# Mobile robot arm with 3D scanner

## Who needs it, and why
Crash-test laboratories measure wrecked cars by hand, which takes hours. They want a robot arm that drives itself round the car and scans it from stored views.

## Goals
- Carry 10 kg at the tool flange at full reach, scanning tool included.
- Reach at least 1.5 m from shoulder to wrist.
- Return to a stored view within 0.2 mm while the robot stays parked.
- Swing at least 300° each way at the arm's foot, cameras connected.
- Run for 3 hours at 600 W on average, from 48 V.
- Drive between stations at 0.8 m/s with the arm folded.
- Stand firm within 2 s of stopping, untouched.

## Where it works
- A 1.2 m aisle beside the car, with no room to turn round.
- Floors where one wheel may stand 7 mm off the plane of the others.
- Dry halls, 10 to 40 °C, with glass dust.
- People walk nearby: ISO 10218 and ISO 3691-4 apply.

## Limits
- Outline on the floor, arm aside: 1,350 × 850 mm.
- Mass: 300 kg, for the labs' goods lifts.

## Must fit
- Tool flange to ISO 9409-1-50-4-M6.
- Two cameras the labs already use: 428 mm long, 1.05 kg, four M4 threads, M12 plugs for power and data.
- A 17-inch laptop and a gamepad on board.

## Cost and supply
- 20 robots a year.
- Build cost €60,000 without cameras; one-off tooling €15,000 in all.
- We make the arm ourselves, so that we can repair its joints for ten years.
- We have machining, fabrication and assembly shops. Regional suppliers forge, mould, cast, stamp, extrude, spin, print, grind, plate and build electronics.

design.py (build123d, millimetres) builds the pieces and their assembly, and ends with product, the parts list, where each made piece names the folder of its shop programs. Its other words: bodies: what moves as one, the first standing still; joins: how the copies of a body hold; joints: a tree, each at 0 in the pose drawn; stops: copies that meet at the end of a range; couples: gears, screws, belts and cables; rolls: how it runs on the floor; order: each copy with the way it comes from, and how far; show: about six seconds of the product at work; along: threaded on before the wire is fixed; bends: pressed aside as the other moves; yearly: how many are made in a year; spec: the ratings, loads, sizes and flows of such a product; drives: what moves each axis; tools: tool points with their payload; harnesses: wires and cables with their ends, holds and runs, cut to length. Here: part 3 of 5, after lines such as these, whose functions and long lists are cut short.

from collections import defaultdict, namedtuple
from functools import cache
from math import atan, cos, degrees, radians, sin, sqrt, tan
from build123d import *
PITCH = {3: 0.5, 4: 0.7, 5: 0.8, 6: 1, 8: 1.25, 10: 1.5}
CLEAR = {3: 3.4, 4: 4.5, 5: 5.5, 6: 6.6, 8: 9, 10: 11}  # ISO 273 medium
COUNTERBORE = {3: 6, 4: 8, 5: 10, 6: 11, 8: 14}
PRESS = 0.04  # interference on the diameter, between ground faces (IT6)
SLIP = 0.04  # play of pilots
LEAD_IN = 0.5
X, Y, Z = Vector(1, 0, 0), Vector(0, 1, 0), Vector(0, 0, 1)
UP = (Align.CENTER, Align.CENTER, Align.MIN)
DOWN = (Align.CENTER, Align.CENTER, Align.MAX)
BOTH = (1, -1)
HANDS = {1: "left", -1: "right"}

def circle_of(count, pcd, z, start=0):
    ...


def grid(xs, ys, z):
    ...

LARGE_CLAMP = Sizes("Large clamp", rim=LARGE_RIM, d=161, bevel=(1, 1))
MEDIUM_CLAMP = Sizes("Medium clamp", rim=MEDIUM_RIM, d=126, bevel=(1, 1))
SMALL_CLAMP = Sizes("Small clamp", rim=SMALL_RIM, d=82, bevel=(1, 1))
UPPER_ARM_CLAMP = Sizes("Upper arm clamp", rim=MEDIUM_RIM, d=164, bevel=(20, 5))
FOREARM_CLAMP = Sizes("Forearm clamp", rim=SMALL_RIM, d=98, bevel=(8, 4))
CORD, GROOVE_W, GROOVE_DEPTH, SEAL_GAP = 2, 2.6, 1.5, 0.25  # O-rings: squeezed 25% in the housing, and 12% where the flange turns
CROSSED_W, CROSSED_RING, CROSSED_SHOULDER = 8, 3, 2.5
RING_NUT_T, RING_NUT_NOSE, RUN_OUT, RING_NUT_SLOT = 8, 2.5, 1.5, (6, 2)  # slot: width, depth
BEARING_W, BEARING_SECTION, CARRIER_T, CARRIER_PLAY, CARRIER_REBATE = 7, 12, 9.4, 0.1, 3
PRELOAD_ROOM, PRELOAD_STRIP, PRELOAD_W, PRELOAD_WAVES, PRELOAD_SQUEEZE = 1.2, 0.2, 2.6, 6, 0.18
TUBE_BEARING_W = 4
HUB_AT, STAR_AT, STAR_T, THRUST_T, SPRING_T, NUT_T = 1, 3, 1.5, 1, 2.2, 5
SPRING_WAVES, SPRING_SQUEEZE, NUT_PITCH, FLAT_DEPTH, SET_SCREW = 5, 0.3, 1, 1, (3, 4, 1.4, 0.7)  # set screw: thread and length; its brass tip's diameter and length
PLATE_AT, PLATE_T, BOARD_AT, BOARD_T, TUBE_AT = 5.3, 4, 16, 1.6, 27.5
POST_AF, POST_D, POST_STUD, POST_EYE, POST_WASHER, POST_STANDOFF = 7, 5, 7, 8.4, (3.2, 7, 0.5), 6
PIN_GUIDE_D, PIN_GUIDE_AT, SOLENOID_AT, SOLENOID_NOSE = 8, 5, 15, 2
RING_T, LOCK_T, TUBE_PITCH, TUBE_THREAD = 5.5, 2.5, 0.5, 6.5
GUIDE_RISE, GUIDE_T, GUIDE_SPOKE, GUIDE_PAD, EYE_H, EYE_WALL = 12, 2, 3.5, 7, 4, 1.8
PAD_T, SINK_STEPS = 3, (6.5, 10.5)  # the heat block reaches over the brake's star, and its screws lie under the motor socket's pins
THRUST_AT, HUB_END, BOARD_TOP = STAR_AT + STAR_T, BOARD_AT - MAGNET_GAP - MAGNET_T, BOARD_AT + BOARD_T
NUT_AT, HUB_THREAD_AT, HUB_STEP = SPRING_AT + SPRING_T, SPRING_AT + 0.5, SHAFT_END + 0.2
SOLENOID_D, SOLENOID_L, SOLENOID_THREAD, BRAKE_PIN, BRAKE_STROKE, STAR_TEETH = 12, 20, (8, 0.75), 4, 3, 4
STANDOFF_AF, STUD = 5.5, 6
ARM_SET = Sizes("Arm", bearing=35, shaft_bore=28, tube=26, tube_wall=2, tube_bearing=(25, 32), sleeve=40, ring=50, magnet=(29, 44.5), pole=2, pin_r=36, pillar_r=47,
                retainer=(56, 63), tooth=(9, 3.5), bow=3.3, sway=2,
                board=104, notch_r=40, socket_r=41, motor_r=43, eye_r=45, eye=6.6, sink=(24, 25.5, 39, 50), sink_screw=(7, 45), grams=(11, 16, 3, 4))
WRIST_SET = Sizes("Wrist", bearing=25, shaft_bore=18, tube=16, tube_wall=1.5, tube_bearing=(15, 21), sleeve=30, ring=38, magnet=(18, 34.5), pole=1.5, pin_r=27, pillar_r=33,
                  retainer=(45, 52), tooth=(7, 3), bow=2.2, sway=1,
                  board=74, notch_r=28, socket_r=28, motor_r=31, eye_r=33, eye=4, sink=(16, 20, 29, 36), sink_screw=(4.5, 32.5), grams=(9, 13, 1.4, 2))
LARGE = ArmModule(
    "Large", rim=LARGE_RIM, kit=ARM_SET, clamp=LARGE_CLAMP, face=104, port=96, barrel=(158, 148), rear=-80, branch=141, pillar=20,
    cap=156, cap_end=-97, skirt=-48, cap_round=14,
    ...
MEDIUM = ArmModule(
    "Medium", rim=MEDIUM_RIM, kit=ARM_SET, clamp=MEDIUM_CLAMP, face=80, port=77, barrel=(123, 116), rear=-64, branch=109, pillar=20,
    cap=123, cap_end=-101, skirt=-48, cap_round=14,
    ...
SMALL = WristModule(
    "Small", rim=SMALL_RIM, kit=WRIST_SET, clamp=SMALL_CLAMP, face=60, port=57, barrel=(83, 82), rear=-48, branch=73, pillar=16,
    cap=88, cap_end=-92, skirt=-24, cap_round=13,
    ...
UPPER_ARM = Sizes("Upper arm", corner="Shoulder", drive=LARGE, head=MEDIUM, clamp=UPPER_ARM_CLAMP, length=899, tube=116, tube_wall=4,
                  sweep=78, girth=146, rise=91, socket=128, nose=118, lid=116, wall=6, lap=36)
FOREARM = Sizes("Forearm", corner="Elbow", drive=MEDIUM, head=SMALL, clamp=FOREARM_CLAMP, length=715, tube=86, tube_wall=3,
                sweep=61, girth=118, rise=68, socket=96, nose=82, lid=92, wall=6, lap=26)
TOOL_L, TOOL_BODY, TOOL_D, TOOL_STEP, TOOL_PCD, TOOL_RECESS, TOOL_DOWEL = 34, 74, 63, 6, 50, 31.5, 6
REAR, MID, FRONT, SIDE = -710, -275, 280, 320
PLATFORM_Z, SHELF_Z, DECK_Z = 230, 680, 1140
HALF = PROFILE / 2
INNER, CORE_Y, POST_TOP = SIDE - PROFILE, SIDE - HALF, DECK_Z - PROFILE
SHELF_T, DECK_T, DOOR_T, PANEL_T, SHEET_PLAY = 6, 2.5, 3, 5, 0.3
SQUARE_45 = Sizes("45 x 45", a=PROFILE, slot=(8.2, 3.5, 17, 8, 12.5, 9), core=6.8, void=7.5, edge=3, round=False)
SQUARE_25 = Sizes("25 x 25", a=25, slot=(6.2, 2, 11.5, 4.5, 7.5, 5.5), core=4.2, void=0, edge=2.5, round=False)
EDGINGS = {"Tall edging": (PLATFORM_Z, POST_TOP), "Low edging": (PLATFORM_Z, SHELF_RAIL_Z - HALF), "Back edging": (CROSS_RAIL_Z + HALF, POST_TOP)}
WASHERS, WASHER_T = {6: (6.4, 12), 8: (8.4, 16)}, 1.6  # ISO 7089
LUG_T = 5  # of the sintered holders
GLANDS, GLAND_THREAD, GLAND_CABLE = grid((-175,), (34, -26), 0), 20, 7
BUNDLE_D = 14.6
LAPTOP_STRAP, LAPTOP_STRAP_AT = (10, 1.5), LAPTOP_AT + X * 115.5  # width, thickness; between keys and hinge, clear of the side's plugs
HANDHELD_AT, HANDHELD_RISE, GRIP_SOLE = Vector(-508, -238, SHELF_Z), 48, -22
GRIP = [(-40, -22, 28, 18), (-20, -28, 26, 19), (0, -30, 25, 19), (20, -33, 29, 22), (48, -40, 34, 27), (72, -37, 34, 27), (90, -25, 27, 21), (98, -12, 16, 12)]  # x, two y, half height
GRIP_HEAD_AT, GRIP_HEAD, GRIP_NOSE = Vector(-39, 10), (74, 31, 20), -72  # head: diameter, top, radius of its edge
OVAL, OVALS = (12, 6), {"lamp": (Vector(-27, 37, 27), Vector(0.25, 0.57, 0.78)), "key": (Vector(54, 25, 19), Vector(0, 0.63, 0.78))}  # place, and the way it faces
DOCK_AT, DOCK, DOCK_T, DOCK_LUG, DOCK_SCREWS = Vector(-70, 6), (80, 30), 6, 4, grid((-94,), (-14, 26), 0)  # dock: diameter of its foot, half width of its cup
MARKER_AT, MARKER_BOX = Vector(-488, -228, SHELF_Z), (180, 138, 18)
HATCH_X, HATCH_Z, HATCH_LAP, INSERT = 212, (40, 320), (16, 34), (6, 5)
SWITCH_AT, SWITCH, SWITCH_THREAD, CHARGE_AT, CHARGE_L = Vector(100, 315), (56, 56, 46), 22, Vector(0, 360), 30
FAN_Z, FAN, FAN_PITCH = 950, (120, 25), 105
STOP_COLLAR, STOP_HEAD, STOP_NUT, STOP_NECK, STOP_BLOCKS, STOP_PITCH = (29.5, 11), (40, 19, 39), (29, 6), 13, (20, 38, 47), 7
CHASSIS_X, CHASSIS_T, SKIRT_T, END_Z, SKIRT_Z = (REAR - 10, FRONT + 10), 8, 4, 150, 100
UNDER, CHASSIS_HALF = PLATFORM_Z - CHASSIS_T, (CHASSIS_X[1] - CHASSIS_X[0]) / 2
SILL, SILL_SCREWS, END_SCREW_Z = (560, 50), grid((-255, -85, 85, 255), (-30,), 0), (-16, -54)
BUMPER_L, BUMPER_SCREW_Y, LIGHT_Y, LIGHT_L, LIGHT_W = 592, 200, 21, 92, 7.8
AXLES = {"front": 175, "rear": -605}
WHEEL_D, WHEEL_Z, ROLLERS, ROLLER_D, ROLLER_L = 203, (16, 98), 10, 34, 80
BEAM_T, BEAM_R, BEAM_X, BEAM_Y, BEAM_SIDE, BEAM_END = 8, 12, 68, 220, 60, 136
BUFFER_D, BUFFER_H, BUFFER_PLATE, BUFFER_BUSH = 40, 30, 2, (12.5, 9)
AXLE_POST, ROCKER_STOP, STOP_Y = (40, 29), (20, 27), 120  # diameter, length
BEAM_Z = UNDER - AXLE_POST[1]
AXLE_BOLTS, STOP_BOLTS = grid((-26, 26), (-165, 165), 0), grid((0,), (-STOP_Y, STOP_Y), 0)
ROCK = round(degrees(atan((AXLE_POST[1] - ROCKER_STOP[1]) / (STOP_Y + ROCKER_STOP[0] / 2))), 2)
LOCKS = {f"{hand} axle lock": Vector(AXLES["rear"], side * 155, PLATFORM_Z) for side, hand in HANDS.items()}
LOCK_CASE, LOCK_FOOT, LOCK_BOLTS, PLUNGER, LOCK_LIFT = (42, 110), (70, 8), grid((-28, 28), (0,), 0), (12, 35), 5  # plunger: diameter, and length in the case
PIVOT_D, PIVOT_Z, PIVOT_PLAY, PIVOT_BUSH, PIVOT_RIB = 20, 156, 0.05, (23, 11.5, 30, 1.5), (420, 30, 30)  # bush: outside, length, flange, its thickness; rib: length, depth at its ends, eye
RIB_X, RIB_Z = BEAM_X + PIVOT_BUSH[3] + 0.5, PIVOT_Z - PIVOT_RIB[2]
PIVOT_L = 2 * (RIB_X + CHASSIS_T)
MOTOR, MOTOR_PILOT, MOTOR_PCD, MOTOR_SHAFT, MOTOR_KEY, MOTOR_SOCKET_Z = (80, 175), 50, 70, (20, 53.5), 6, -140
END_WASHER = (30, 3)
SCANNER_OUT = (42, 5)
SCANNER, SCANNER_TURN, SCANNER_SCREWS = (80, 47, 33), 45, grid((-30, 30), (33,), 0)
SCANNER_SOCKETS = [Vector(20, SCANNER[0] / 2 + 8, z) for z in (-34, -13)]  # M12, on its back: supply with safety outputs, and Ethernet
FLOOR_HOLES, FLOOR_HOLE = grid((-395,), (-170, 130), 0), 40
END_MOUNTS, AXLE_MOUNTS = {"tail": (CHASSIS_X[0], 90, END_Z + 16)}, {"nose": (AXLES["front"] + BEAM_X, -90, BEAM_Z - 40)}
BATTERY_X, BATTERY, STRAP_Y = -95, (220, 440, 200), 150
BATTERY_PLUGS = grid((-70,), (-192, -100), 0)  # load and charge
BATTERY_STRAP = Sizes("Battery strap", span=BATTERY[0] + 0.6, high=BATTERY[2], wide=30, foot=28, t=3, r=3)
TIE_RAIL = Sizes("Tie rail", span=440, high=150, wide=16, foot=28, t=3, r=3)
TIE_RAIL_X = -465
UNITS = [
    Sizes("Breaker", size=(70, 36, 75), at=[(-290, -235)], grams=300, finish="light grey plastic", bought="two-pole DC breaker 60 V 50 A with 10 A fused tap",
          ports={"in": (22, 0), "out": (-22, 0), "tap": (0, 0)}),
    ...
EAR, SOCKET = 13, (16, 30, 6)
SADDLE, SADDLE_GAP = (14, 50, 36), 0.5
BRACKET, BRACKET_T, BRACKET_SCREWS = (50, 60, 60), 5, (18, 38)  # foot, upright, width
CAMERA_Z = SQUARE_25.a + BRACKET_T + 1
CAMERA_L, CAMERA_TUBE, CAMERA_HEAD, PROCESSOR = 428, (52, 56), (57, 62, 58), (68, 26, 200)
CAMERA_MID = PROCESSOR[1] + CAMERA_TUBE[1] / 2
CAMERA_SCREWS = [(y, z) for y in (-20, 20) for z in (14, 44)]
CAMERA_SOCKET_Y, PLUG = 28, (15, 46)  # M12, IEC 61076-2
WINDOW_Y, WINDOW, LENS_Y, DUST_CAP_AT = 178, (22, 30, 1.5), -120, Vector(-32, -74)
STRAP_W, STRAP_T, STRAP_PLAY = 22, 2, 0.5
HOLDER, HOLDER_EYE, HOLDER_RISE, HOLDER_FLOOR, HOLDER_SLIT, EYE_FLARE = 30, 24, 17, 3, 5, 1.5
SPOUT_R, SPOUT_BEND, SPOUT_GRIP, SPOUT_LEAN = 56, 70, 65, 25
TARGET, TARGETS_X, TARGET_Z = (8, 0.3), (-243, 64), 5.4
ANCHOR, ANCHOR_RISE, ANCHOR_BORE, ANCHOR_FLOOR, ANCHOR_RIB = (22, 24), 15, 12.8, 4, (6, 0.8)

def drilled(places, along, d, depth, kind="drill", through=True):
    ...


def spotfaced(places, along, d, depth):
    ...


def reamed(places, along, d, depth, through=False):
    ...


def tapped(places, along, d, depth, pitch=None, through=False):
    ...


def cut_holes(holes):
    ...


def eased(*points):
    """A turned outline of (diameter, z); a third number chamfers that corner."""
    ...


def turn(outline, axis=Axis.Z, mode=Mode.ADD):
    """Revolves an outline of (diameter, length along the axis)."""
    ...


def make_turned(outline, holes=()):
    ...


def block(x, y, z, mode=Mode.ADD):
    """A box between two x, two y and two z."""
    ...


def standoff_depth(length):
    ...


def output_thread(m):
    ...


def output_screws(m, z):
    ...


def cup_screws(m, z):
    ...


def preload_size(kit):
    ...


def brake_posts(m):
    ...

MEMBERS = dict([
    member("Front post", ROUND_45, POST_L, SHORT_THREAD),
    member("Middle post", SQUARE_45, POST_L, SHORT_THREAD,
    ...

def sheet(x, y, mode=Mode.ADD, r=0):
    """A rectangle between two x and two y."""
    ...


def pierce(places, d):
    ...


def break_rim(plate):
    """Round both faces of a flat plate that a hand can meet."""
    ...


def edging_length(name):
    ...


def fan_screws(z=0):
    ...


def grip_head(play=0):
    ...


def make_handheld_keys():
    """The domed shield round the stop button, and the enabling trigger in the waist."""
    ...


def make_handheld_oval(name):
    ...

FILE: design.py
def make_handheld_grip():
    """A round head, a waist for the hand, and a body that carries the stop button."""
    with BuildPart() as grip:
        for x, near, far, high in GRIP:
            with BuildSketch(Plane((x, (near + far) / 2, 0), x_dir=Y, z_dir=X)):
                Ellipse((far - near) / 2, high)
        loft()
        split(bisect_by=Plane.XY.offset(GRIP_SOLE))
        add(grip_head())
        add([make_handheld_keys(), *[make_handheld_oval(name) for name in OVALS]], mode=Mode.SUBTRACT)
    return grip.part


def make_stop_button():
    return make_turned(eased((0, 0), (18, 0), (18, 8), (30, 10), (30, 20, 3), (0, 20)))


def make_handheld_dock():
    """A round foot with a cup for the handheld's head. Its tray reaches over the marker box, and its wing to the strut."""
    (d, cup), under = DOCK, GRIP_SOLE - DOCK_T
    with BuildPart() as dock:
        with BuildSketch(Plane.XY.offset(-HANDHELD_RISE)):
            with Locations(DOCK_AT):
                Circle(d / 2)
        extrude(amount=HANDHELD_RISE + GRIP_SOLE)
        with Locations(DOCK_AT + X * 8 + Z * GRIP_SOLE):
            Cylinder(cup, -GRIP_SOLE, align=UP)
        split(bisect_by=Plane.YZ.offset(GRIP_NOSE + 8), keep=Keep.BOTTOM)
        block((GRIP_NOSE, 0), (-d, d), (-HANDHELD_RISE, under), Mode.SUBTRACT)
        with BuildSketch(Plane.XY.offset(under)):
            sheet((GRIP_NOSE - 10, 66), (-22, 20), r=10)
            sheet((-88, -19), (-62, 0), r=4)
        extrude(amount=DOCK_T)
        add(grip_head(1), mode=Mode.SUBTRACT)
        feet = [at - Z * HANDHELD_RISE for at in DOCK_SCREWS]
        cut_holes(drilled(feet, Z, CLEAR[5], DOCK_LUG) + spotfaced([at + Z * DOCK_LUG for at in feet], Z, COUNTERBORE[5] + 1, HANDHELD_RISE))
    return dock.part


def make_marker_box():
    with BuildPart() as box:
        Box(*MARKER_BOX, align=UP)
        fillet(box.edges(), 3)
    return box.part


# ---------------------------------------------------------------- platform


def post_places():
    return grid((FRONT - HALF, MID + HALF, REAR + HALF), (CORE_Y, -CORE_Y), 0)


def unit_screws(unit):
    return [Vector(side * (unit.size[0] + EAR + 1) / 2, 0) for side in BOTH]


def hat_screws(hat):
    return [Vector(side * (hat.span / 2 + hat.foot - 8), 0) for side in BOTH]


STRAP_PLACES = [Pos(BATTERY_X, side * STRAP_Y, PLATFORM_Z) for side in BOTH]
TIE_RAIL_PLACE = Location((TIE_RAIL_X, 0, PLATFORM_Z), (0, 0, 90))


def chassis_holes():
    places = [Vector(at) + screw for unit in UNITS for at in unit.at for screw in unit_screws(unit)] + [at + screw for at in LOCKS.values() for screw in LOCK_BOLTS]
    for hat, hat_places in ((BATTERY_STRAP, STRAP_PLACES), (TIE_RAIL, [TIE_RAIL_PLACE])):
        places += [(place * Pos(at)).position for place in hat_places for at in hat_screws(hat)]
    return tapped([(at.X, at.Y, CHASSIS_T) for at in places], -Z, 5, CHASSIS_T, through=True)


def make_chassis_plate():
    with BuildPart() as plate:
        with BuildSketch():
            sheet(CHASSIS_X, (-SIDE, SIDE), r=3)
            pierce(post_places() + [at + X * AXLES["front"] for at in AXLE_BOLTS], CLEAR[8])
            pierce(FLOOR_HOLES, FLOOR_HOLE)
            pierce(LOCKS.values(), PLUNGER[0] + 2)
        extrude(amount=CHASSIS_T)
        break_rim(plate)
        cut_holes(chassis_holes())
    return plate.part


def end_plate_holes():
    edges = [hole for side in BOTH for hole in tapped(grid((side * (SIDE - SKIRT_T),), END_SCREW_Z, CHASSIS_T / 2), -X * side, 5, 10)]
    return edges + tapped(grid((-BUMPER_SCREW_Y, BUMPER_SCREW_Y), (PLATFORM_Z - HALF - UNDER,), CHASSIS_T), -Z, 8, CHASSIS_T, through=True)


def make_end_plate():
    with BuildPart() as plate:
        with BuildSketch():
            sheet((SKIRT_T - SIDE, SIDE - SKIRT_T), (END_Z - UNDER, 0))
            with Locations((0, END_Z - UNDER)):
                SlotCenterToCenter(2 * (PIVOT_Z - END_Z), PIVOT_D + 4, rotation=90, mode=Mode.SUBTRACT)  # the way to the pivot's screw
        extrude(amount=CHASSIS_T)
        break_rim(plate)
        cut_holes(end_plate_holes())
    return plate.part


def sill_holes():
    return tapped([at + Z * CHASSIS_T for at in SILL_SCREWS], -Z, 5, CHASSIS_T, through=True)


def make_sill():
    with BuildPart() as sill:
        with BuildSketch():
            sheet((-SILL[0] / 2, SILL[0] / 2), (-SILL[1], 0))
        extrude(amount=CHASSIS_T)
        break_rim(sill)
        cut_holes(sill_holes())
    return sill.part


def skirt_screws():
    return SILL_SCREWS + grid([side * (CHASSIS_HALF - CHASSIS_T / 2) for side in BOTH], END_SCREW_Z, 0)


def make_side_skirt():
    """Covers the wheels down to just above the scanners' view, and is unscrewed to change one."""
    half, shallow, deep = CHASSIS_HALF + SKIRT_T, END_Z - UNDER + SHEET_PLAY, SKIRT_Z - UNDER
    side = [(half - 60, deep), (half - 20, shallow), (half, shallow), (half, -SHEET_PLAY)]
    with BuildPart() as skirt:
        with BuildSketch() as outline:
            Polygon(*side, *[(-x, z) for x, z in side[::-1]], align=None)
            fillet(outline.vertices().filter_by_position(Axis.X, 1 - half, half - 1), 20)
            pierce(skirt_screws(), CLEAR[5] + 0.5)
        extrude(amount=SKIRT_T)
        break_rim(skirt)
    return skirt.part


def rib_holes():
    return reamed([(0, PIVOT_Z - UNDER, CHASSIS_T)], -Z, PIVOT_D, CHASSIS_T, True)

def make_pivot_rib():
    """Two of these cross the chassis and carry the rear axle's pin; they are reamed in line after welding."""
    long, end, eye = PIVOT_RIB
    side = [(1.5 * eye, RIB_Z - UNDER), (long / 2, -end), (long / 2, 0)]
    with BuildPart() as rib:
        with BuildSketch() as outline:
            Polygon(*side, *[(-x, z) for x, z in side[::-1]], align=None)
            fillet(outline.vertices().filter_by_position(Axis.Y, -UNDER, -1), 20)
        extrude(amount=CHASSIS_T)
        cut_holes(rib_holes())
    return rib.part


def pivot_pin_holes():
    return tapped([(0, 0, 0)], Z, 6, 16) + tapped([Z * PIVOT_L], -Z, 6, 16)


def make_pivot_pin():
    with BuildPart() as pin:
        Cylinder((PIVOT_D - PIVOT_PLAY) / 2, PIVOT_L, align=UP)
        chamfer(pin.edges().filter_by(GeomType.CIRCLE), LEAD_IN)
        cut_holes(pivot_pin_holes())
    return pin.part


def make_pivot_bush():
    d, long, flange, t = PIVOT_BUSH
    return make_turned(eased((PIVOT_D, t, 0.3), (flange, t), (flange, 0), (d + PRESS, 0), (d + PRESS, t - long, LEAD_IN), (PIVOT_D, t - long, 0.3)))


def post_holes(length):
    return tapped([Z * length], -Z, 8, length, through=True)


def make_post(d, length):
    with BuildPart() as post:
        Cylinder(d / 2, length, align=UP)
        cut_holes(post_holes(length))
    return post.part


def scanner_plate_holes():
    return tapped([at.rotate(Axis.Z, SCANNER_TURN) + Z * CHASSIS_T for at in SCANNER_SCREWS], -Z, 5, CHASSIS_T, through=True)


def make_scanner_plate():
    """Stands out from the end plate's lower edge, and roofs its scanner."""
    tip, root = round((SCANNER[0] / 2 + 1) * sqrt(2)), -SCANNER_OUT[0] - CHASSIS_T
    with BuildPart() as plate:
        with BuildSketch() as outline:
            Polygon((root, -tip - root), (0, -tip), (tip, 0), (root + 2 * CHASSIS_T, 2 * tip), (root, 2 * tip), align=None)
            fillet(outline.vertices().filter_by(lambda corner: corner.X > -1), SCANNER[0] / 2)
            fillet(outline.vertices().sort_by(Axis.X)[:3], 6)
        extrude(amount=CHASSIS_T)
        break_rim(plate)
        cut_holes(scanner_plate_holes())
    return plate.part


def folded(plane, corners, t, r):
    """The section of a sheet that is bent along these corners of its middle line."""
    with BuildSketch(plane) as section:
        with BuildLine():
            FilletPolyline(*corners, radius=r + t / 2)
        trace(line_width=t)
    return section.sketch


def beam_holes():
    eyes = [hole for side in BOTH for hole in reamed([(side * BEAM_X, 0, PIVOT_Z - BEAM_Z)], -X * side, PIVOT_BUSH[0], BEAM_T, True)]
    return drilled(AXLE_BOLTS + STOP_BOLTS, -Z, CLEAR[8], BEAM_T) + eyes


def make_axle_beam():
    """A channel whose ends fold down to carry two gearmotors."""
    flat, mid, axle = BEAM_T + BEAM_R, BEAM_T / 2, WHEEL_D / 2 - BEAM_Z
    with BuildPart() as beam:
        for plane, half, deep, wide in ((Plane.XZ, BEAM_X, BEAM_SIDE, BEAM_Y), (Plane.YZ, BEAM_Y, BEAM_END, BEAM_X)):
            extrude(folded(plane, [(mid - half, -deep), (mid - half, -mid), (half - mid, -mid), (half - mid, -deep)], BEAM_T, BEAM_R), wide - flat, both=True)
        with BuildSketch(Plane.XZ):
            with Locations((0, axle)):
                Circle(MOTOR_PILOT / 2 + 0.2)
                with PolarLocations(MOTOR_PCD / 2, 4, 45):
                    Circle(CLEAR[6] / 2)
        extrude(amount=BEAM_Y, both=True, mode=Mode.SUBTRACT)
        cut_holes(beam_holes())
    return beam.part


def make_buffer_plate():
    (d, high), rim = BUFFER_BUSH, BUFFER_D - 0.6
    return make_turned([(8, 0), (rim, 0), (rim, BUFFER_PLATE), (d, BUFFER_PLATE), (d, high), (0, high), (0, high - 1), (8, high - 1)])


def make_buffer_rubber():
    """Drawn at its free height, into the chassis plate that it presses on."""
    d, high = BUFFER_BUSH
    return make_turned(eased((0, high), (d, high), (d, BUFFER_PLATE), (BUFFER_D, BUFFER_PLATE), (BUFFER_D, BUFFER_H, 2), (0, BUFFER_H)))


def make_axle_lock():
    (side, high), (long, foot), (d, inside) = LOCK_CASE, LOCK_FOOT, PLUNGER
    with BuildPart() as case:
        for length, height in ((side, high), (long, foot)):
            with BuildSketch():
                RectangleRounded(length, side, 4)
            extrude(amount=height)
        cut_holes(drilled(LOCK_BOLTS, Z, CLEAR[5], foot) + spotfaced([(0, 0, 0)], Z, d + 0.1, inside + LOCK_LIFT))
    return case.part


def make_axle_lock_plunger():
    d, inside = PLUNGER
    return make_turned(eased((0, BEAM_Z - PLATFORM_Z), (d, BEAM_Z - PLATFORM_Z, 1), (d, inside, LEAD_IN), (0, inside)))


def make_hat(hat):
    x, top, mid = (hat.span + hat.t) / 2, hat.high + hat.t / 2, hat.t / 2
    side = [(x, top), (x, mid), (hat.span / 2 + hat.foot, mid)]
    with BuildPart() as strap:
        extrude(folded(Plane.XZ, [(-u, z) for u, z in side[::-1]] + side, hat.t, hat.r), hat.wide / 2, both=True)
        cut_holes(drilled(hat_screws(hat), Z, CLEAR[5], hat.t))
    return strap.part


def make_gearmotor():
    side, length = MOTOR
    with BuildPart() as case:
        turn(eased((0, -length), (side - 6, -length), (side - 6, 0), (MOTOR_PILOT, 0), (MOTOR_PILOT, 5, 1), (0, 5)))
        for z, long in ((0, 16), (-62, length - 62)):
            with BuildSketch(Plane.XY.offset(z)):
                RectangleRounded(side, side, 10)
            extrude(amount=-long)
        with Locations(Location((side / 2, 0, MOTOR_SOCKET_Z), (0, 90, 0))):
            Cylinder(11.5, 10, align=UP)  # M23
        cut_holes(spotfaced(circle_of(4, MOTOR_PCD, 0, 45), -Z, 6, 13) + spotfaced([Z * 5], -Z, 28.6, 25))
    return case.part


def make_gearmotor_shaft():
    d, end = MOTOR_SHAFT
    with BuildPart() as shaft:
        turn(eased((0, -19.7), (28, -19.7), (28, WHEEL_Z[0]), (d, WHEEL_Z[0]), (d, end, 1), (6, end), (6, end - 17), (0, end - 17)))
        block((d / 2 - 3, d / 2 + 2.5), (-MOTOR_KEY / 2, MOTOR_KEY / 2), (WHEEL_Z[0] + 3, end - 3))  # DIN 6885 key
    return shaft.part


def roller_places(hand):
    """With left-hand wheels at front left and rear right, the four rollers on the floor form a diamond round the platform's centre."""
    return [Rot(0, 0, 90 + k * 360 / ROLLERS) * Location(((WHEEL_D - ROLLER_D) / 2, 0, sum(WHEEL_Z) / 2), (-45 * hand, 0, 0)) for k in range(ROLLERS)]


def make_wheel_hub(hand):
    (z0, z1), bore, face, disc = WHEEL_Z, MOTOR_SHAFT[0] + SLIP, MOTOR_SHAFT[1] + 0.5, WHEEL_D - 9
    with BuildPart() as hub:
        turn(eased((bore, z0, LEAD_IN), (disc, z0), (disc, z0 + 3), (110, z0 + 3), (110, z1 - 3), (disc, z1 - 3), (disc, z1), (100, z1, 2), (100, face), (bore, face)))
        block((0, MOTOR_SHAFT[0] / 2 + 2.8), (-MOTOR_KEY / 2 - 0.02, MOTOR_KEY / 2 + 0.02), (z0, face), Mode.SUBTRACT)
        with Locations(*[place * Rot(tip, 0, 0) * Pos(0, 0, ROLLER_L / 2) for place in roller_places(hand) for tip in (0, 180)]):
            Box(8, 6, 14, align=UP)
    return hub.part


def make_wheel_rollers(hand):
    end = sqrt((WHEEL_D / 2) ** 2 - ROLLER_L ** 2 / 8) - (WHEEL_D - ROLLER_D) / 2
    with BuildPart() as roller:
        with BuildSketch(Plane.XZ):
            with BuildLine():
                Polyline((end, -ROLLER_L / 2), (0, -ROLLER_L / 2), (0, ROLLER_L / 2), (end, ROLLER_L / 2))
                ThreePointArc((end, ROLLER_L / 2), (ROLLER_D / 2, 0), (end, -ROLLER_L / 2))
            make_face()
        revolve(axis=Axis.Z)
    return Part([place * roller.part.solid() for place in roller_places(hand)])


def make_scanner():
    side, high, hood = SCANNER
    with BuildPart() as scanner:
        with BuildSketch() as outline:
            Rectangle(side, side / 2, align=(Align.CENTER, Align.MIN))
            fillet(outline.vertices().group_by(Axis.Y)[-1], 6)
            Circle(side / 2)
            pierce(SCANNER_SCREWS, CLEAR[5])
        extrude(amount=-high)
        with Locations(*[Location(at, (90, 0, 0)) for at in SCANNER_SOCKETS]):
            Cylinder(7, SCANNER_SOCKETS[0].Y - side / 2, align=UP)
    return scanner.part


def make_scanner_hood():
    side, high, hood = SCANNER
    return make_turned(eased((0, -high), (side - 22, -high), (side - 8, 4 - high - hood), (side - 8, -high - hood, 2), (0, -high - hood)))


def make_status_light():
    with BuildPart() as light:
        Box(LIGHT_W, LIGHT_L, SQUARE_45.slot[4], align=DOWN)
        fillet(light.edges().filter_by(Axis.Z), 2)
    return light.part


def make_round_grommet(t):
    bore, lip = FLOOR_HOLE - 6, FLOOR_HOLE + 5
    return make_turned(eased((bore, 2, 1), (lip, 2, 1), (lip, 0), (FLOOR_HOLE, 0), (FLOOR_HOLE, -t), (FLOOR_HOLE + 1.6, -t), (FLOOR_HOLE - 1, -t - 3), (bore, -t - 3, 1)))


def make_battery():
    long, wide, high = BATTERY
    with BuildPart() as battery:
        Box(long + 4, wide, high + 2, align=UP)
        fillet(battery.edges().filter_by(Axis.Y).group_by(Axis.Z)[-1], 6)
        for side in BOTH:
            with BuildSketch(Plane.XZ.offset(side * STRAP_Y)):
                sheet((-long, long), (0, 2 * high))
                sheet((-long / 2, long / 2), (-high, high), Mode.SUBTRACT, 4)
            extrude(amount=BATTERY_STRAP.wide / 2 + 0.3, both=True, mode=Mode.SUBTRACT)
        with Locations(*[at + Z * high for at in BATTERY_PLUGS]):
            Box(20, 40, 10, align=UP)
    return battery.part


def make_unit(unit):
    long, wide, high = unit.size
    with BuildPart() as case:
        with BuildSketch():
            RectangleRounded(long, wide, 3)
        extrude(amount=high)
        with Locations((0, 0, high / 2)), GridLocations(8, wide, int(long / 8) - 2, 2):
            Box(3, 4, high * 0.6, mode=Mode.SUBTRACT)
        with BuildSketch():
            RectangleRounded(long + 2 * EAR, min(wide, 120) - 8, 3)
            pierce(unit_screws(unit), CLEAR[5])
        extrude(amount=3)
        with Locations(*[(x, y, high) for x, y in unit.ports.values()]):
            Box(*SOCKET, align=UP)
        if wide > 200:
            with GridLocations(0, 2 * wide / 3, 1, 2):  # air passes under a long case
                Box(long, wide / 6, 8, align=UP, mode=Mode.SUBTRACT)
    return case.part


def make_tie_mount():
    with BuildPart() as mount:
        Box(25, 25, 2, align=UP)
        Box(12, 12, 6, align=UP)
        block((-3, 3), (-7, 7), (2, 4), Mode.SUBTRACT)
    return mount.part


# ---------------------------------------------------------------- tool


def saddle_holes():
    reach = TOOL_PCD / 2 * sin(radians(45))
    return drilled(grid((0,), (-reach, reach), SADDLE[2]), -Z, CLEAR[6], SADDLE[2])


def make_saddle():
    """Draws the bar against the tool flange; its legs stay clear of the flange."""
    thick, wide, high = SADDLE
    bar = SQUARE_25.a
    with BuildPart() as saddle:
        with BuildSketch(Plane.YZ):
            sheet((-wide / 2, wide / 2), (SADDLE_GAP, high), r=2)
            sheet((-bar / 2 - 0.1, bar / 2 + 0.1), (-bar, bar), Mode.SUBTRACT, SQUARE_25.edge)
        extrude(amount=thick / 2, both=True)
        cut_holes(saddle_holes())
    return saddle.part


def bracket_holes():
    return (drilled(grid(BRACKET_SCREWS, (0,), 0), Z, CLEAR[4], BRACKET_T)
            + drilled([(0, y, z + CAMERA_Z - SQUARE_25.a) for y, z in CAMERA_SCREWS], X, CLEAR[4], BRACKET_T))


def make_camera_bracket():
    foot, upright, wide = BRACKET
    with BuildPart() as bracket:
        with BuildSketch(Plane.XZ):
            sheet((0, foot), (0, BRACKET_T))
            sheet((0, BRACKET_T), (0, upright))
        extrude(amount=wide / 2, both=True)
        cut_holes(bracket_holes())
    return bracket.part


def make_camera_tube():
    with BuildPart() as tube:
        with BuildSketch(Plane.XZ):
            with Locations((0, CAMERA_MID)):
                RectangleRounded(*CAMERA_TUBE, 8)
                RectangleRounded(CAMERA_TUBE[0] - 4, CAMERA_TUBE[1] - 4, 6, mode=Mode.SUBTRACT)
        extrude(amount=CAMERA_L / 2 - CAMERA_HEAD[2], both=True)
    return tube.part


def make_camera_head():
    """End housing with its crowned cooling fins and the recess of its window."""
    wide, deep, long = CAMERA_HEAD
    end, face = CAMERA_L / 2, CAMERA_MID + deep / 2
    with BuildPart() as head:
        with BuildSketch(Plane.XZ.offset(long - end)):
            with Locations((0, CAMERA_MID)):
                RectangleRounded(wide, deep, 10)
        extrude(amount=-long)
        with Locations((0, end - 80.1, CAMERA_MID)):
            Cylinder(80, 2 * deep, mode=Mode.INTERSECT)
        with Locations(*[(0, end, CAMERA_MID + 6.6 * (k - 3.5)) for k in range(8)]):
            Box(2 * wide, 20, 3.6, mode=Mode.SUBTRACT)
        with BuildSketch(Plane.XY.offset(face)):
            with Locations((0, WINDOW_Y)):
                RectangleRounded(*WINDOW[:2], 4)
        extrude(amount=-2 * WINDOW[2], mode=Mode.SUBTRACT)
    return head.part


def make_camera_window():
    with BuildPart() as window:
        with BuildSketch(Plane.XY.offset(CAMERA_MID + CAMERA_HEAD[1] / 2 - 2 * WINDOW[2])):
            with Locations((0, WINDOW_Y)):
                RectangleRounded(*WINDOW[:2], 4)
        extrude(amount=WINDOW[2])
    return window.part


def make_camera_lens():
    return make_turned(eased((0, 0), (28, 0), (28, 2, 0.8), (17, 2), (15, 1), (0, 1)))


def make_camera_processor():
    """The finned case on the camera's back, with its mounting pad and two M12 sockets."""
    wide, deep, long = PROCESSOR
    with BuildPart() as case:
        with BuildSketch(Plane.YZ) as side:
            sheet((-long / 2, long / 2), (0, deep))
            fillet(side.vertices().group_by(Axis.Y)[0], deep - 4)
        extrude(amount=wide / 2, both=True)
        block((CAMERA_TUBE[0] / 2, wide / 2), (-38, 38), (deep, CAMERA_MID))
        with Locations((-wide / 2, 0, deep / 2)), GridLocations(0, 8, 1, 17):
            Box(12, 4, deep, mode=Mode.SUBTRACT)
        cut_holes(spotfaced([(wide / 2, y, z) for y, z in CAMERA_SCREWS], -X, 4, 8) + spotfaced(grid((0,), (-CAMERA_SOCKET_Y, CAMERA_SOCKET_Y), 0), Z, 12, 10))
    return case.part


def make_plug():
    d, long = PLUG
    return make_turned(eased((0, -8), (12, -8, LEAD_IN), (12, 0), (d, 0), (d, 12, 1), (d - 3, 12), (d - 3, 14), (d, 14), (d - 1, long - 8), (9, long), (0, long)))


def make_dust_cap():
    """The spare socket's cap on its tether."""
    with BuildPart() as cap:
        turn(eased((0, 0), (2.5, 0), (2.5, 20), (17, 20, 2), (17, 36, 2), (0, 36)))
    return cap.part


def strap_band(link, play=0):
    """Runs round the tube and over the floor of the holder."""
    with BuildPart() as band:
        with BuildSketch(), Locations((HOLDER_FLOOR / 2, 0)):
            SlotCenterToCenter(HOLDER_FLOOR, link.tube + 2 * (STRAP_T + play))
            SlotCenterToCenter(HOLDER_FLOOR, link.tube, mode=Mode.SUBTRACT)
        extrude(amount=STRAP_W / 2 + play, both=True)
    return band.part


def make_arm_strap(link):
    with BuildPart() as strap:
        add(strap_band(link))
        with Locations((HOLDER_FLOOR / 2, link.tube / 2 + STRAP_T, 0)):
            Box(10, 2 * STRAP_T - 0.4, STRAP_W + 5)  # buckle
    return strap.part


def eye_section(d):
    """The bore of an eye, and the slit through which each cable is pushed in."""
    with BuildSketch() as section:
        Circle(d / 2)
        Rectangle(d, HOLDER_SLIT, align=(Align.MIN, Align.CENTER))
    return section.sketch


def flare(d, mouths):
    with Locations(*mouths):
        Cone(d / 2 - EYE_FLARE, d / 2 + EYE_FLARE, 4 * EYE_FLARE, align=DOWN, mode=Mode.SUBTRACT)


def holder_eye(link):
    """The eye lies along the forearm, and across the upper arm, where both its loops hang."""
    return Location((link.tube / 2 + HOLDER_RISE, 0, 0), (90 * (link is UPPER_ARM), 0, 0))


SPOUT = holder_eye(UPPER_ARM) * Rot(0, 0, -SPOUT_LEAN) * Pos(0, -SPOUT_R)


def in_spout(angle):
    return SPOUT * Rot(angle, 0, 0) * Pos(0, SPOUT_R)


def make_cable_holder(link):
    """A saddle that the strap is threaded through, with an eye that grips the bundle. On the upper arm a spout turns the bundle down toward the base."""
    eye, bent = holder_eye(link), link is UPPER_ARM
    with BuildPart() as holder:
        with BuildSketch(Plane(eye)):
            sheet((-HOLDER_RISE - 6, -HOLDER_EYE / 4), (-HOLDER / 2, HOLDER / 2), r=2)
        extrude(amount=HOLDER / 2, both=True)
        with BuildSketch(mode=Mode.PRIVATE) as wall:
            Circle(HOLDER_EYE / 2)
        for section, mode in ((wall.sketch, Mode.ADD), (eye_section(BUNDLE_D), Mode.SUBTRACT)):
            extrude(eye * section, -HOLDER / 2, both=not bent, mode=mode)
            if bent:
                revolve(eye * section, SPOUT.x_axis, SPOUT_BEND, mode=mode)
        flare(BUNDLE_D, [eye * FLIP * Pos(0, 0, HOLDER / 2), in_spout(SPOUT_BEND) if bent else eye * Pos(0, 0, HOLDER / 2)])
        Cylinder(link.tube / 2, HOLDER, mode=Mode.SUBTRACT)
        add(strap_band(link, STRAP_PLAY), mode=Mode.SUBTRACT)
    return holder.part


def make_loom_anchor():
    """Takes the pull of the wrist loop. A rib in the bar's slot keeps it from turning, and its screw goes in through the eye before the cables."""
    (wide, long), eye = ANCHOR, Plane(Z * ANCHOR_RISE, x_dir=Z, z_dir=X)
    with BuildPart() as anchor:
        with BuildSketch(eye):
            sheet((-ANCHOR_RISE, 0), (-wide / 2, wide / 2))
            Circle(wide / 2)
            add(eye_section(ANCHOR_BORE), mode=Mode.SUBTRACT)
        extrude(amount=long / 2, both=True)
        flare(ANCHOR_BORE, [eye.location * Rot(angle, 0, 0) * Pos(0, 0, long / 2) for angle in (0, 180)])
        Box(long, *ANCHOR_RIB, align=DOWN)
        Hole(CLEAR[4] / 2)
        with Locations((0, 0, ANCHOR_FLOOR)):
            Cylinder(COUNTERBORE[4] / 2, ANCHOR_RISE + wide, align=UP, mode=Mode.SUBTRACT)
    return anchor.part


def make_target():
    with BuildPart() as target:
        Cylinder(TARGET[0] / 2, TARGET[1], align=UP)
    return target.part


def make_bar_strap():
    a = SQUARE_25.a
    with BuildPart() as strap:
        with BuildSketch(Plane.YZ):
            RectangleRounded(a + 10, a + 10, 6)
            RectangleRounded(a, a, SQUARE_25.edge, mode=Mode.SUBTRACT)
        extrude(amount=STRAP_W / 2 + 1, both=True)
    return strap.part


# ---------------------------------------------------------------- parts list

PIECES = {}
AL, AL_HARD, AL_SHEET, AL_PROFILE, AL_CAST, STEEL = "aluminium 6061-T6", "aluminium 7075-T6", "aluminium 5052-H32", "aluminium 6063-T6", "aluminium A356", "mild steel S235"
STRONG_STEEL = "structural steel S355"
POLISHED, WHITE, GREY, BLUE, BLACK, DARK = "polished aluminium", "#f1f1f8 paint", "#b7b9c1 plastic", "#a9d6ec paint", "black plastic", "dark grey paint"


def made(name, material, finish, **more):
    PIECES[name] = {"folder": name.lower().replace(" ", "_"), "material": material, "finish": finish, **more}


def bought(name, what, finish, grams, material="steel", **more):
    PIECES[name] = {"bought": what, "finish": finish, "grams": grams, "material": material, **more}


def threads(places, along, d, depth, pitch=None, male=False):
    return [{"male": male, "d": d, "pitch": pitch or PITCH[d], "from": Vector(at), "to": Vector(at) + along * depth} for at in places]


def housing_threads(m):
    posts = threads(brake_posts(m), Z, POST_D, POST_STUD)
    return posts if m is SMALL else posts + threads([Z * (m.crossed_top + RUN_OUT)], Z, m.nut_thread, RING_NUT_T - RUN_OUT, NUT_PITCH)


def list_gear(m):
    kind = f"unit {m.size} with crossed roller bearing" if m is SMALL else f"cup component set {m.size}"
    gear = f"strain wave reducer, high-torque {kind}, {m.ratio} to 1, {m.rated} N m, peak {m.peak} N m"
    tapped_holes = threads(output_screws(m, m.out), -Z, m.output_screw[0], output_thread(m) + 2) if m is SMALL else threads(cup_screws(m, m.cup_end), -Z, m.cup_screw, m.cup_boss[2])
    bought(f"{m.name} {'gear case' if m is SMALL else 'circular spline'}", gear, "grey steel", m.gear_grams[0], "alloy steel" if m is SMALL else "cast iron")
    bought(f"{m.name} flexspline", gear, "bright steel", m.gear_grams[1], "alloy steel", threads=tapped_holes)
    bought(f"{m.name} wave generator", gear, "bright steel", m.gear_grams[2], "alloy steel")
    if m is SMALL:
        return
    bearing = f"slim crossed roller bearing {m.crossed} x {m.crossed_d} x {CROSSED_W}, full complement, static rating {m.crossed_kn} kN"
    for ring, grams in zip(("inner", "outer"), m.crossed_grams):
        bought(f"{m.name} output bearing {ring} ring", bearing, "ground steel", grams, "bearing steel")
    for piece in ("output hub", "bearing spacer"):
        made(f"{m.name} {piece}", "steel C45", "steel")
    made(f"{m.name} ring nut", "steel C45", "steel", threads=threads([Z * RING_NUT_NOSE], Z, m.nut_thread, RING_NUT_T - RING_NUT_NOSE, NUT_PITCH, True))


def list_arm():
    for m in (LARGE, MEDIUM, SMALL):
        made(f"{m.name} housing", AL_CAST, POLISHED, threads=housing_threads(m))
        for piece, material, finish in (("cap", "PA12", GREY), ("output flange", AL_HARD, "aluminium"), ("seal ring", "PTFE", BLACK), ("cap gasket", "foam", "black rubber"),
                                        ("bearing carrier", AL, "aluminium"), ("rotor shaft", "alloy steel 42CrMo4", "steel")):
            made(f"{m.name} {piece}", material, finish)
        made(f"{m.name} cable tube", AL, "aluminium", threads=threads([(0, 0, 0)], Z, m.kit.tube_bearing[0], TUBE_THREAD, TUBE_PITCH, True))
        list_gear(m)
        motor = f"frameless torque motor {m.stator} x {m.stack}, bore {m.rotor}, {m.motor} N m, wound for {m.speed * m.ratio // 6} rpm at 48 V"
        bought(f"{m.name} stator", motor, "steel", m.motor_grams[0], "laminated silicon steel")
        bought(f"{m.name} windings", motor, "copper", m.motor_grams[1], "copper, potted")
        bought(f"{m.name} rotor", motor, "nickel", m.motor_grams[2], "steel ring with neodymium magnets")
        bought(f"{m.name} wave spring", f"wave washer {m.kit.sleeve + 0.6} x {m.kit.ring} x {m.strip}, five waves, free height {SPRING_T + 2 * SPRING_SQUEEZE:.1f}", "blackened steel", m.spring_grams, "spring steel", flexible=True)
    for kit in (ARM_SET, WRIST_SET):
        made(f"{kit.name} bearing retainer", STEEL, "zinc steel")
        made(f"{kit.name} brake hub", "steel C45", "steel", threads=threads([Z * HUB_THREAD_AT], Z, kit.sleeve, HUB_END - HUB_THREAD_AT, NUT_PITCH, True))
        made(f"{kit.name} brake nut", "steel C45", "steel", threads=threads([(0, 0, 0)], Z, kit.sleeve, NUT_T, NUT_PITCH))
        for piece in ("brake star", "thrust washer", "brake plate"):
            made(f"{kit.name} {piece}", "spring steel", "steel")
        made(f"{kit.name} drive board", "FR4", "green")
        bearing = f"thin section ball bearing {kit.bearing} x {kit.bearing + BEARING_SECTION} x {BEARING_W}, sealed"
        bought(f"{kit.name} bearing inner ring", bearing, "ground steel", kit.grams[0], "bearing steel")
        bought(f"{kit.name} bearing outer ring", bearing, "ground steel", kit.grams[1], "bearing steel")
        (seat, outside), tracks = kit.tube_bearing, f"two tracks of 32 and 31 pole pairs, poles {kit.pole} wide"
        bearing = f"thin section ball bearing {seat} x {outside} x {TUBE_BEARING_W}, shielded"
        bought(f"{kit.name} tube bearing inner ring", bearing, "ground steel", kit.grams[2], "bearing steel")
        bought(f"{kit.name} tube bearing outer ring", bearing, "ground steel", kit.grams[3], "bearing steel")
        bought(f"{kit.name} preload washer", "wave washer {} x {} x {}, six waves, free height 1.6".format(*preload_size(kit), PRELOAD_STRIP), "blackened steel", 0.5, "spring steel", flexible=True)
        bought(f"{kit.name} motor encoder ring", f"nonius encoder ring {kit.magnet[1]}, {tracks}, on a spigot {outside}", "blackened steel", round(kit.ring / 6))
        bought(f"{kit.name} output encoder ring", f"nonius encoder ring {kit.magnet[1]}, {tracks}, on a hub M{seat} x {TUBE_PITCH}", "blackened steel", round(kit.ring * 0.4),
               threads=threads([(0, 0, 0)], Z, seat, 3, TUBE_PITCH))
        bought(f"{kit.name} encoder nut", f"thin locknut M{seat} x {TUBE_PITCH}, brass", "nickel", round(seat / 6.5), "brass", threads=threads([(0, 0, 0)], Z, seat, LOCK_T, TUBE_PITCH))
        bought(f"{kit.name} gap pad", f"thermal pad {kit.sink[0]} x {kit.sink[2] - kit.sink[1]} x {PAD_T}, 3 W/m K, soft, self-adhesive", "grey rubber", round(kit.sink[0] / 10), "silicone")
        made(f"{kit.name} heat block", AL, "aluminium")
        made(f"{kit.name} wire guide", "PA12", BLACK)
    solenoid = "tubular brake solenoid 12 V 1 W, 100% duty, stroke 3, with return spring"
    bought("Brake solenoid", solenoid, "zinc steel", 14, threads=threads([(0, 0, 0)], -Z, SOLENOID_THREAD[0], SOLENOID_NOSE, SOLENOID_THREAD[1], True))
    bought("Brake pin", solenoid, "bright steel", 3)
    made("Pin guide", "steel C45", "steel")
    made("Brake post", "steel C45", "steel", threads=threads([(0, 0, 0)], -Z, POST_D, POST_STUD, male=True))
    PIECES["Washer M3"] = {"bought": "ISO7089 M3"}
    d, length, _, tip = SET_SCREW
    bought("Brake set screw", f"set screw with brass tip M{d} x {length}, socket 1.5", "blackened steel", 0.14, threads=threads([Z * tip], Z, d, length - tip, male=True))
    for length in (BOARD_AT, POST_STANDOFF, GUIDE_RISE, LARGE.pillar, MEDIUM.pillar, SMALL.pillar):
        bought(f"Standoff M3x{length}", f"male-female hexagon standoff M3 x {length} + {STUD}, brass", "nickel", round(0.2 * length + 0.3, 1), "brass",
               threads=threads([(0, 0, 0)], -Z, 3, STUD, male=True) + threads([(0, 0, length)], -Z, 3, standoff_depth(length)))
    for c in (LARGE_CLAMP, MEDIUM_CLAMP, SMALL_CLAMP, UPPER_ARM_CLAMP, FOREARM_CLAMP):
        made(f"{c.name} half", AL_HARD, BLUE)
    for link in (UPPER_ARM, FOREARM):
        made(f"{link.corner} bend", AL_CAST, POLISHED)
        made(f"{link.corner} cover", "PA12", GREY)
        made(f"{link.corner} cover gasket", "foam", "black rubber")
        made(f"{link.name} tube", AL, "anodised aluminium")
        made(f"{link.name} tube end", AL, POLISHED)
        made(f"{link.name} cable holder", "PA12", BLACK)
        bought(f"{link.name} strap", f"hook-and-loop strap with buckle for a tube of {link.tube}", "black fabric", 14, "fabric")
    made("Base housing", AL, POLISHED, threads=housing_threads(LARGE))
    made("Tool flange", AL, POLISHED)
    made("Base cap", "PA12", GREY)
    made("Tool board", "FR4", "green")
    bought("Eye bush", "neoprene sleeve 4 x 6.5, 4 long", "black rubber", 0.1, "rubber")
    bought("Tool socket", "M8 panel socket, 8 pins, screw-in, with leads", "nickel", 6, "brass", threads=threads([(0, 0, 0)], -Z, 8, 7, 1, True))


def list_tool():
    made("Saddle", AL, "anodised aluminium")
    made("Camera bracket", AL, "anodised aluminium")
    made("Loom anchor", "PA12", BLACK)
    camera = "3D camera, baseline 350, 24 V 20 W, gigabit Ethernet"
    bought("Camera tube", camera, "#38363a paint", 190, "carbon fibre")
    bought("Camera head", camera, "black paint", 210, "aluminium")
    bought("Camera window", camera, "#14508c plastic", 3, "glass")
    bought("Camera lens", camera, "#14508c plastic", 10, "glass")
    bought("Camera dust cap", camera, BLACK, 4, "PA6")
    bought("Camera processor", camera, "black paint", 420, "aluminium",
           threads=threads([(PROCESSOR[0] / 2, y, z) for y, z in CAMERA_SCREWS], -X, 4, 8) + threads(grid((0,), (-CAMERA_SOCKET_Y, CAMERA_SOCKET_Y), 0), Z, 12, 10, 1))
    bought("Power plug", "M12 cable plug, A-coded", "#e0935a plastic", 22, "brass", threads=threads([(0, 0, 0)], -Z, 12, 8, 1, True))
    bought("Data plug", "M12 cable plug, X-coded", BLACK, 24, "brass", threads=threads([(0, 0, 0)], -Z, 12, 8, 1, True))
    bought("Target", f"self-adhesive reflective scan target {TARGET[0]}", "white plastic", 0.02, "PVC")
    bought("Bar strap", "hook-and-loop cable wrap 24 wide", "black fabric", 6, "fabric")

def list_cabinet():
    for name in MEMBERS:
        made(name, AL_PROFILE, "anodised aluminium")
    for name in ("Front panel", "Side panel", "Low panel", "Switch panel", "Back panel"):
        made(name, "ABS", "#f1f1f8 plastic")
    made("Support plate", AL, "aluminium")
    for name in ("Deck", "Shelf", "Service door", "Hatch"):
        made(name, AL_SHEET, WHITE)
    for name in ("Perch bracket", "Pendant cradle", "Gamepad holder"):
        made(name, "PA12", BLACK)
    made("Handheld dock", "PA12", GREY)
    made("Shelf lip", "ABS", BLACK)
    bought("End cap", "end cap for profile 45, with ribbed peg", BLACK, 9, "PA6")
    bought("Ball corner cap", "ball cap for an R45 corner connector, with ribbed peg", BLACK, 9, "PA6")
    bought("Rear corner cap", "quarter-round cap for an R45 corner connector, with ribbed peg", BLACK, 12, "PA6")
    bought("Main switch", "two-pole DC isolator 60 V 63 A, for a 22 mm hole", BLACK, 190, "PA6", threads=threads([(0, 0, 0)], Z, SWITCH_THREAD, PANEL_T + 6, 1.5, True))
    bought("Main switch knob", "rotary handle for an isolator, M22 x 1.5", "#a31f1a plastic", 22, "PA6", threads=threads([(0, 0, 0)], Z, SWITCH_THREAD, 7, 1.5))
    bought("Charge socket", "touch-proof panel socket, two poles, 60 V 25 A, with leads", BLACK, 25, "PA6", threads=threads([(0, 0, 0)], -Z, GLAND_THREAD, 16, 1.5, True))
    stop = "emergency stop button 22 mm, 40 mm head, twist release, 2 NC, push-in terminals"
    bought("Emergency stop body", stop, BLACK, 14, "PA6", threads=threads([(0, 0, 0)], -Z, SWITCH_THREAD, STOP_NECK, 1.5, True))
    bought("Emergency stop head", stop, "#a31f1a plastic", 14, "PA6")
    bought("Emergency stop nut", stop, GREY, 4, "PA6", threads=threads([(0, 0, 0)], Z, SWITCH_THREAD, STOP_NUT[1], 1.5))
    bought("Emergency stop contacts", stop, GREY, 28, "PA6")
    bought("Emergency stop disc", "self-adhesive yellow backing disc 60", "yellow plastic", 1.4, "PVC")
    for name in EDGINGS:
        bought(name, f"edging profile for slot 8, panels of 4.5 to 6, cut to {edging_length(name):g}", GREY, round(0.024 * edging_length(name)), "PP", flexible=True)
    bought("Shelf grommet", "rubber grommet for a 40 mm hole, 6 mm panel", "black rubber", 6, "rubber")
    PIECES["Insert"] = {"bought": f"INSERT M5x{INSERT[1]}"}
    bought("Ball corner connector", "corner connector for three R45 profiles", "zinc steel", 130, "zinc")
    bought("Rear corner connector", "corner connector for two R45 profiles", "zinc steel", 150, "zinc")
    bought("Strut connector", "45 degree angle element for profile 40", "black paint", 65, "aluminium")
    for section, d, grams in ((SQUARE_45, 6, 13), (SQUARE_25, 4, 4)):
        bought(f"Slot nut M{d}", f"T-slot nut for profile, slot {int(section.slot[0])}, M{d}", "zinc steel", grams, threads=threads([(0, 0, 1)], -Z, d, section.slot[4] - section.slot[1] - 0.5))
    bought("Deck spacer", "aluminium spacer sleeve M6 x 10", "aluminium", 4, "aluminium")
    bought("Eye spacer", "aluminium spacer sleeve M10 x 10", "aluminium", 16, "aluminium")
    bought("Lifting eye", "eye bolt M10 x 30, 400 kg", "#cf3f50 paint", 90, threads=threads([(0, 0, 0)], -Z, 10, 30, male=True))
    bought("Cable gland", "split cable gland M20 x 1.5 with flange, for a 7 mm cable with its plug on, nylon", BLACK, 19, "PA6", threads=threads([(0, 0, 0)], -Z, GLAND_THREAD, 9, 1.5, True))
    bought("Gland nut", "locknut M20 x 1.5, nylon", BLACK, 3, "PA6", threads=threads([(0, 0, 0)], Z, GLAND_THREAD, 6, 1.5))
    bought("Bundle grommet", "split cable entry grommet, bore 14", "black rubber", 8, "rubber")
    bought("Blind grommet", "blind cable entry grommet", "black rubber", 10, "rubber")
    bought("Service port", "snap-in double USB-A panel socket", "dark grey plastic", 12, "PA6")
    bought("Aerial", "WLAN stub aerial, bulkhead", "grey plastic", 20, "brass", threads=threads([(0, 0, 0)], -Z, 6, 12, male=True))
    PIECES["Aerial nut"] = {"bought": "ISO4032 M6"}
    bought("Fan", "fan 120 x 25, 24 V 3 W", BLACK, 160, "PBT", threads=threads(fan_screws(), Z, 5, FAN[1]))
    bought("Fan filter", "filter guard for a 120 fan, with clip-on front and changeable fine-dust mat", BLACK, 45, "ABS")
    laptop = "17 inch laptop with 24 V adapter, 120 W"
    bought("Laptop base", laptop, "#b4b8c4 paint", 2100, "aluminium")
    bought("Laptop keys", laptop, "#5d5f69 plastic", 80, "ABS")
    bought("Laptop lid", laptop, "#b4b8c4 paint", 800, "aluminium")
    bought("Laptop strap", f"hook-and-loop strap {LAPTOP_STRAP[0]} wide, 900 long", "black fabric", 5, "fabric")
    handheld = "handheld enabling switch with emergency stop, two channels, 24 V"
    bought("Handheld grip", handheld, BLACK, 260, "PA6")
    bought("Handheld keys", handheld, "#e8b73c plastic", 40, "PA6")
    bought("Handheld lamp", handheld, "#b4c070 plastic", 2, "PC")
    bought("Handheld key", handheld, "#5c6a68 plastic", 2, "PA6")
    bought("Stop button", handheld, "#a31f1a plastic", 20, "PA6")
    bought("Marker box", "box of reference markers", "#86a9d6 plastic", 180, "PP", prop=True)


def list_platform():
    for name in ("Chassis plate", "End plate", "Sill", "Pivot rib", "Side skirt", "Scanner plate"):
        made(name, STEEL, DARK)
    made("Axle beam", STRONG_STEEL, DARK)
    made("Pivot pin", "steel C45", "ground steel")
    bought("Pivot bush", f"flanged composite bush {PIVOT_D} x {PIVOT_BUSH[0]} x {PIVOT_BUSH[1]}, flange {PIVOT_BUSH[2]}", "bronze", 12, "steel, lined with bronze and PTFE")
    for name in (BATTERY_STRAP.name, TIE_RAIL.name, "Axle post", "Rocker stop"):
        made(name, STEEL, "zinc steel")
    buffer = "rubber buffer 40 x 30 M8, one tapped hole"
    bought("Buffer plate", buffer, "zinc steel", 22, threads=threads([(0, 0, 0)], Z, 8, BUFFER_BUSH[1] - 1))
    bought("Buffer rubber", buffer, "black rubber", 37, "rubber")
    bought("End washer", "large washer 6.6 x 30 x 3", "zinc steel", 16)
    motor = "servo gearmotor 48 V 400 W, planetary gearbox 20 to 1, 24 N m, with brake, safety encoder and CANopen Safety drive with 24 V logic, safe stop inputs and switched terminator"
    bought("Gearmotor", motor, "black paint", 3900, "aluminium", threads=threads(circle_of(4, MOTOR_PCD, 0, 45), -Z, 6, 13))
    bought("Gearmotor shaft", motor, "bright steel", 260, threads=threads([(0, 0, MOTOR_SHAFT[1])], -Z, 6, 17))
    for hand in ("Left", "Right"):
        wheel = f"heavy-duty mecanum wheel {WHEEL_D} with steel plates and ball-bearing rollers, {hand.lower()} hand, 200 kg"
        bought(f"{hand} wheel hub", wheel, "zinc steel", 3300)
        bought(f"{hand} wheel rollers", wheel, "dark grey plastic", 1900, "polyurethane")
    lock = f"linear actuator with self-locking lead screw, 24 V 12 W, stroke {LOCK_LIFT + 3}, pushes 300 N, holds 5 kN, stops on contact and signals it"
    bought("Axle lock", lock, "black paint", 520, "aluminium")
    bought("Axle lock plunger", lock, "bright steel", 65)
    scanner = "safety laser scanner 24 V 4 W, 275 degrees, with Ethernet for its scans"
    bought("Safety scanner", scanner, "yellow paint", 560, "aluminium")
    bought("Scanner hood", scanner, BLACK, 110, "PC")
    bought("Status light", "LED slot light 24 V 1 W", "#4a1216 plastic", 12, "PC")
    bought("Floor grommet", "rubber grommet for a 40 mm hole, 8 mm panel", "black rubber", 7, "rubber")
    bought("Battery", "LiFePO4 battery 48 V 50 Ah with management board, 50 A fuse, thermistor and a 20 A charge port", "#23364d plastic", 26000, "ABS")
    bought("Tie mount", "self-adhesive cable tie mount 25 x 25", BLACK, 2, "PA6")
    for unit in UNITS:
        bought(unit.name, unit.bought, unit.finish, unit.grams, "aluminium")


# ---------------------------------------------------------------- putting together

PLACES, BODIES, JOINS, JOINTS, COUPLES, DRIVES = defaultdict(list), defaultdict(list), [], [], [], []
FLIP = Rot(180, 0, 0)
INTO_PORT = Rot(0, 90, 0)


def point(frame, *at):
    return (frame * Pos(*at)).position


def heading(frame, way):
    return point(frame, way) - frame.position


def stand(at, z_dir, x_dir=None):
    return Plane(at, x_dir=x_dir, z_dir=z_dir).location


def rounded(v):
    return [round(c, 4) + 0 for c in v]


class Bench:
    """The steps that build one sub-assembly."""

    def __init__(self, body):
        self.body, self.steps = body, []

    def place(self, piece, place, body=None):
        PLACES[piece].append(place)
        BODIES[body or self.body].append(f"{piece}-{len(PLACES[piece])}")
        return BODIES[body or self.body][-1]

    def step(self, copies, way, travel, **how):
        self.steps.append({"put": copies, **(how or ({"from": rounded(way), "travel": travel} if self.steps else {}))})

    def put(self, piece, place, way=Z, travel=120, body=None, to=None, by=None, **how):
        """One copy, which comes from way in its own frame, and is joined to another."""
        copy = self.place(piece, place, body)
        self.step([copy], heading(place, way), travel, **how)
        if to:
            JOINS.append([copy, to, by])
        return copy

    def put_all(self, piece, places, way=Z, travel=40, **how):
        copies = [self.place(piece, place) for place in places]
        self.step(copies, heading(places[0], way), travel, **how)
        return copies

    def put_unit(self, parts, frame, way=Z, travel=120, **how):
        """The parts (piece, place, body) of one bought unit, together."""
        copies = [self.place(*part) for part in parts]
        self.step(copies, heading(frame, way), travel, **how)
        return copies

    def screws(self, kind, d, length, frame, heads, out=Z, **how):
        """Cap screws are grade 12.9. Threads in metal get medium threadlocker"""
        piece = f"{kind} screw M{d}x{length}"
        PIECES[piece] = {"bought": f"{'ISO4762' if kind == 'Cap' else 'ISO7380'} M{d}x{length}"}
        return self.put_all(piece, [frame * stand(at, out) for at in heads], travel=length + 4, **how)

    def lug_screws(self, length, frame, feet, out, d=6, grip=LUG_T, kind="Button"):
        PIECES[f"Washer M{d}"] = {"bought": f"ISO7089 M{d}"}
        self.put_all(f"Washer M{d}", [frame * stand(at + out * grip, out) for at in feet])
        self.screws(kind, d, length, frame, [at + out * (grip + WASHER_T) for at in feet], out)

    def o_ring(self, d, place):
        """Stretched into the groove of a round of this diameter."""
        size = f"{d - 2 * GROOVE_DEPTH:g}x{CORD}"
        PIECES[f"O-ring {size}"] = {"bought": f"ORING {size}"}
        self.put(f"O-ring {size}", place, in_place="opened")

    def dowels(self, d, length, frame, places, to):
        """m6 pins in H7 holes, drawn at their nominal size"""
        PIECES[f"Dowel {d}x{length}"] = {"bought": f"ISO2338 {d}x{length}"}
        JOINS.extend([pin, to, "press"] for pin in self.put_all(f"Dowel {d}x{length}", [frame * Pos(at - Z * length / 2) for at in places]))

    def mount(self, name, other, frame, way=Z, travel=120):
        self.steps.append({"group": name, "steps": other.steps})
        self.steps.append({"put": [f"@{name}"], "from": rounded(heading(frame, way)), "travel": travel})


def hinge(name, on, moves, frame, limits=None, **more):
    JOINTS.append({"name": name, "type": "hinge", "on": on, "moves": moves, "at": frame.position, "axis": heading(frame, Z), **({"range": limits} if limits else {}), **more})


HERE = Location()
WHEELS, WHEEL_MOTORS, STOPS, BENDS, ELECTRICS, MOUNTS = [], [], [], [], {}, {}
SKIRTS = [stand((sum(CHASSIS_X) / 2, side * (SKIRT_T - SIDE), UNDER), Y * -side, X * side) for side in BOTH]


def stick_mounts(line, on, places, out, across):
    for name, at in places.items():
        MOUNTS[name] = line.put("Tie mount", stand(at, out, across.cross(out)), travel=20, to=on, by="glue"), Vector(at), out, across.cross(out)


def build_gearmotors(axle, end):
    for side, hand in HANDS.items():
        name, frame = f"{end} {hand} wheel", stand((AXLES[end], side * (BEAM_Y - BEAM_T), WHEEL_D / 2), Y * side, X if end == "rear" else -X)
        case, shaft = axle.put_unit([("Gearmotor", frame), ("Gearmotor shaft", frame, name)], frame, path=[rounded(heading(frame, Z * -56)), rounded(Z * -110)])
        axle.screws("Cap", 6, 20, frame, circle_of(4, MOTOR_PCD, BEAM_T, 45))
        hinge(name, axle.body, name, stand(frame.position, Y))
        DRIVES.append({"joint": name, "by": [case, shaft], "rated": 24, "peak": 70, "speed": 570, "brake": True})
        WHEEL_MOTORS.append((case, frame, name, "Left" if (side > 0) == (end == "front") else "Right"))


def fit_wheels(line):
    for _, frame, line.body, hand in WHEEL_MOTORS:
        WHEELS.append([line.body, line.put_unit([(f"{hand} wheel hub", frame), (f"{hand} wheel rollers", frame)], frame)[1]])
        line.put("End washer", frame * Pos(0, 0, MOTOR_SHAFT[1] + 0.5))
        line.screws("Cap", 6, 16, frame, [Z * (MOTOR_SHAFT[1] + 0.5 + END_WASHER[1])])
    line.body = "platform"
    for place in SKIRTS:
        line.put("Side skirt", place)
        line.screws("Button", 5, 12, place, [at + Z * SKIRT_T for at in skirt_screws()])


def build_front_axle(line):
    """Screwed fast to the chassis through four steel posts."""
    axle, place = Bench(line.body), Pos(AXLES["front"], 0, BEAM_Z)
    stick_mounts(axle, axle.put("Axle beam", place), AXLE_MOUNTS, X, Y)
    axle.put_all("Axle post", [place * Pos(at) for at in AXLE_BOLTS])
    axle.lug_screws(20, place, AXLE_BOLTS, -Z, 8, BEAM_T)
    build_gearmotors(axle, "front")
    line.mount("front axle", axle, HERE, -Z, 200)
    line.lug_screws(20, place * Pos(0, 0, AXLE_POST[1]), AXLE_BOLTS, Z, 8, CHASSIS_T)


def build_rear_axle(line, plate):
    """Rocks on a pin between two stops, which keeps all four wheels on an uneven floor. The pin takes the drives' torque; the buffers are only pressed, and steady it."""
    axle, place, pin = Bench("rocker"), Pos(AXLES["rear"], 0, BEAM_Z), stand((AXLES["rear"] - PIVOT_L / 2, 0, PIVOT_Z), X)
    beam = axle.put("Axle beam", place)
    for side in BOTH:
        axle.put("Pivot bush", stand((AXLES["rear"] + side * BEAM_X, 0, PIVOT_Z), X * side), to=beam, by="press")
    for foot in (place * Pos(at) for at in AXLE_BOLTS):
        BENDS.append([axle.put_unit([("Buffer plate", foot), ("Buffer rubber", foot)], foot)[1], plate])
    axle.lug_screws(16, place, AXLE_BOLTS, -Z, 8, BEAM_T)
    stops = axle.put_all("Rocker stop", [place * Pos(at) for at in STOP_BOLTS])
    axle.lug_screws(20, place, STOP_BOLTS, -Z, 8, BEAM_T)
    hinge("rocker", line.body, axle.body, pin * Pos(0, 0, PIVOT_L / 2), [-ROCK, ROCK], after=dict.fromkeys(LOCKS, LOCK_LIFT))
    STOPS.extend({"joint": "rocker", "at": at, "between": [stop, plate]} for at, stop in zip((-ROCK, ROCK), stops))
    build_gearmotors(axle, "rear")
    line.mount("rear axle", axle, HERE, -Z, 200)
    line.put("Pivot pin", pin, travel=PIVOT_L + 10)
    for end in (pin * FLIP, pin * Pos(0, 0, PIVOT_L)):
        line.put("End washer", end, travel=20)
        line.screws("Cap", 6, 16, end, [Z * END_WASHER[1]])
    return beam
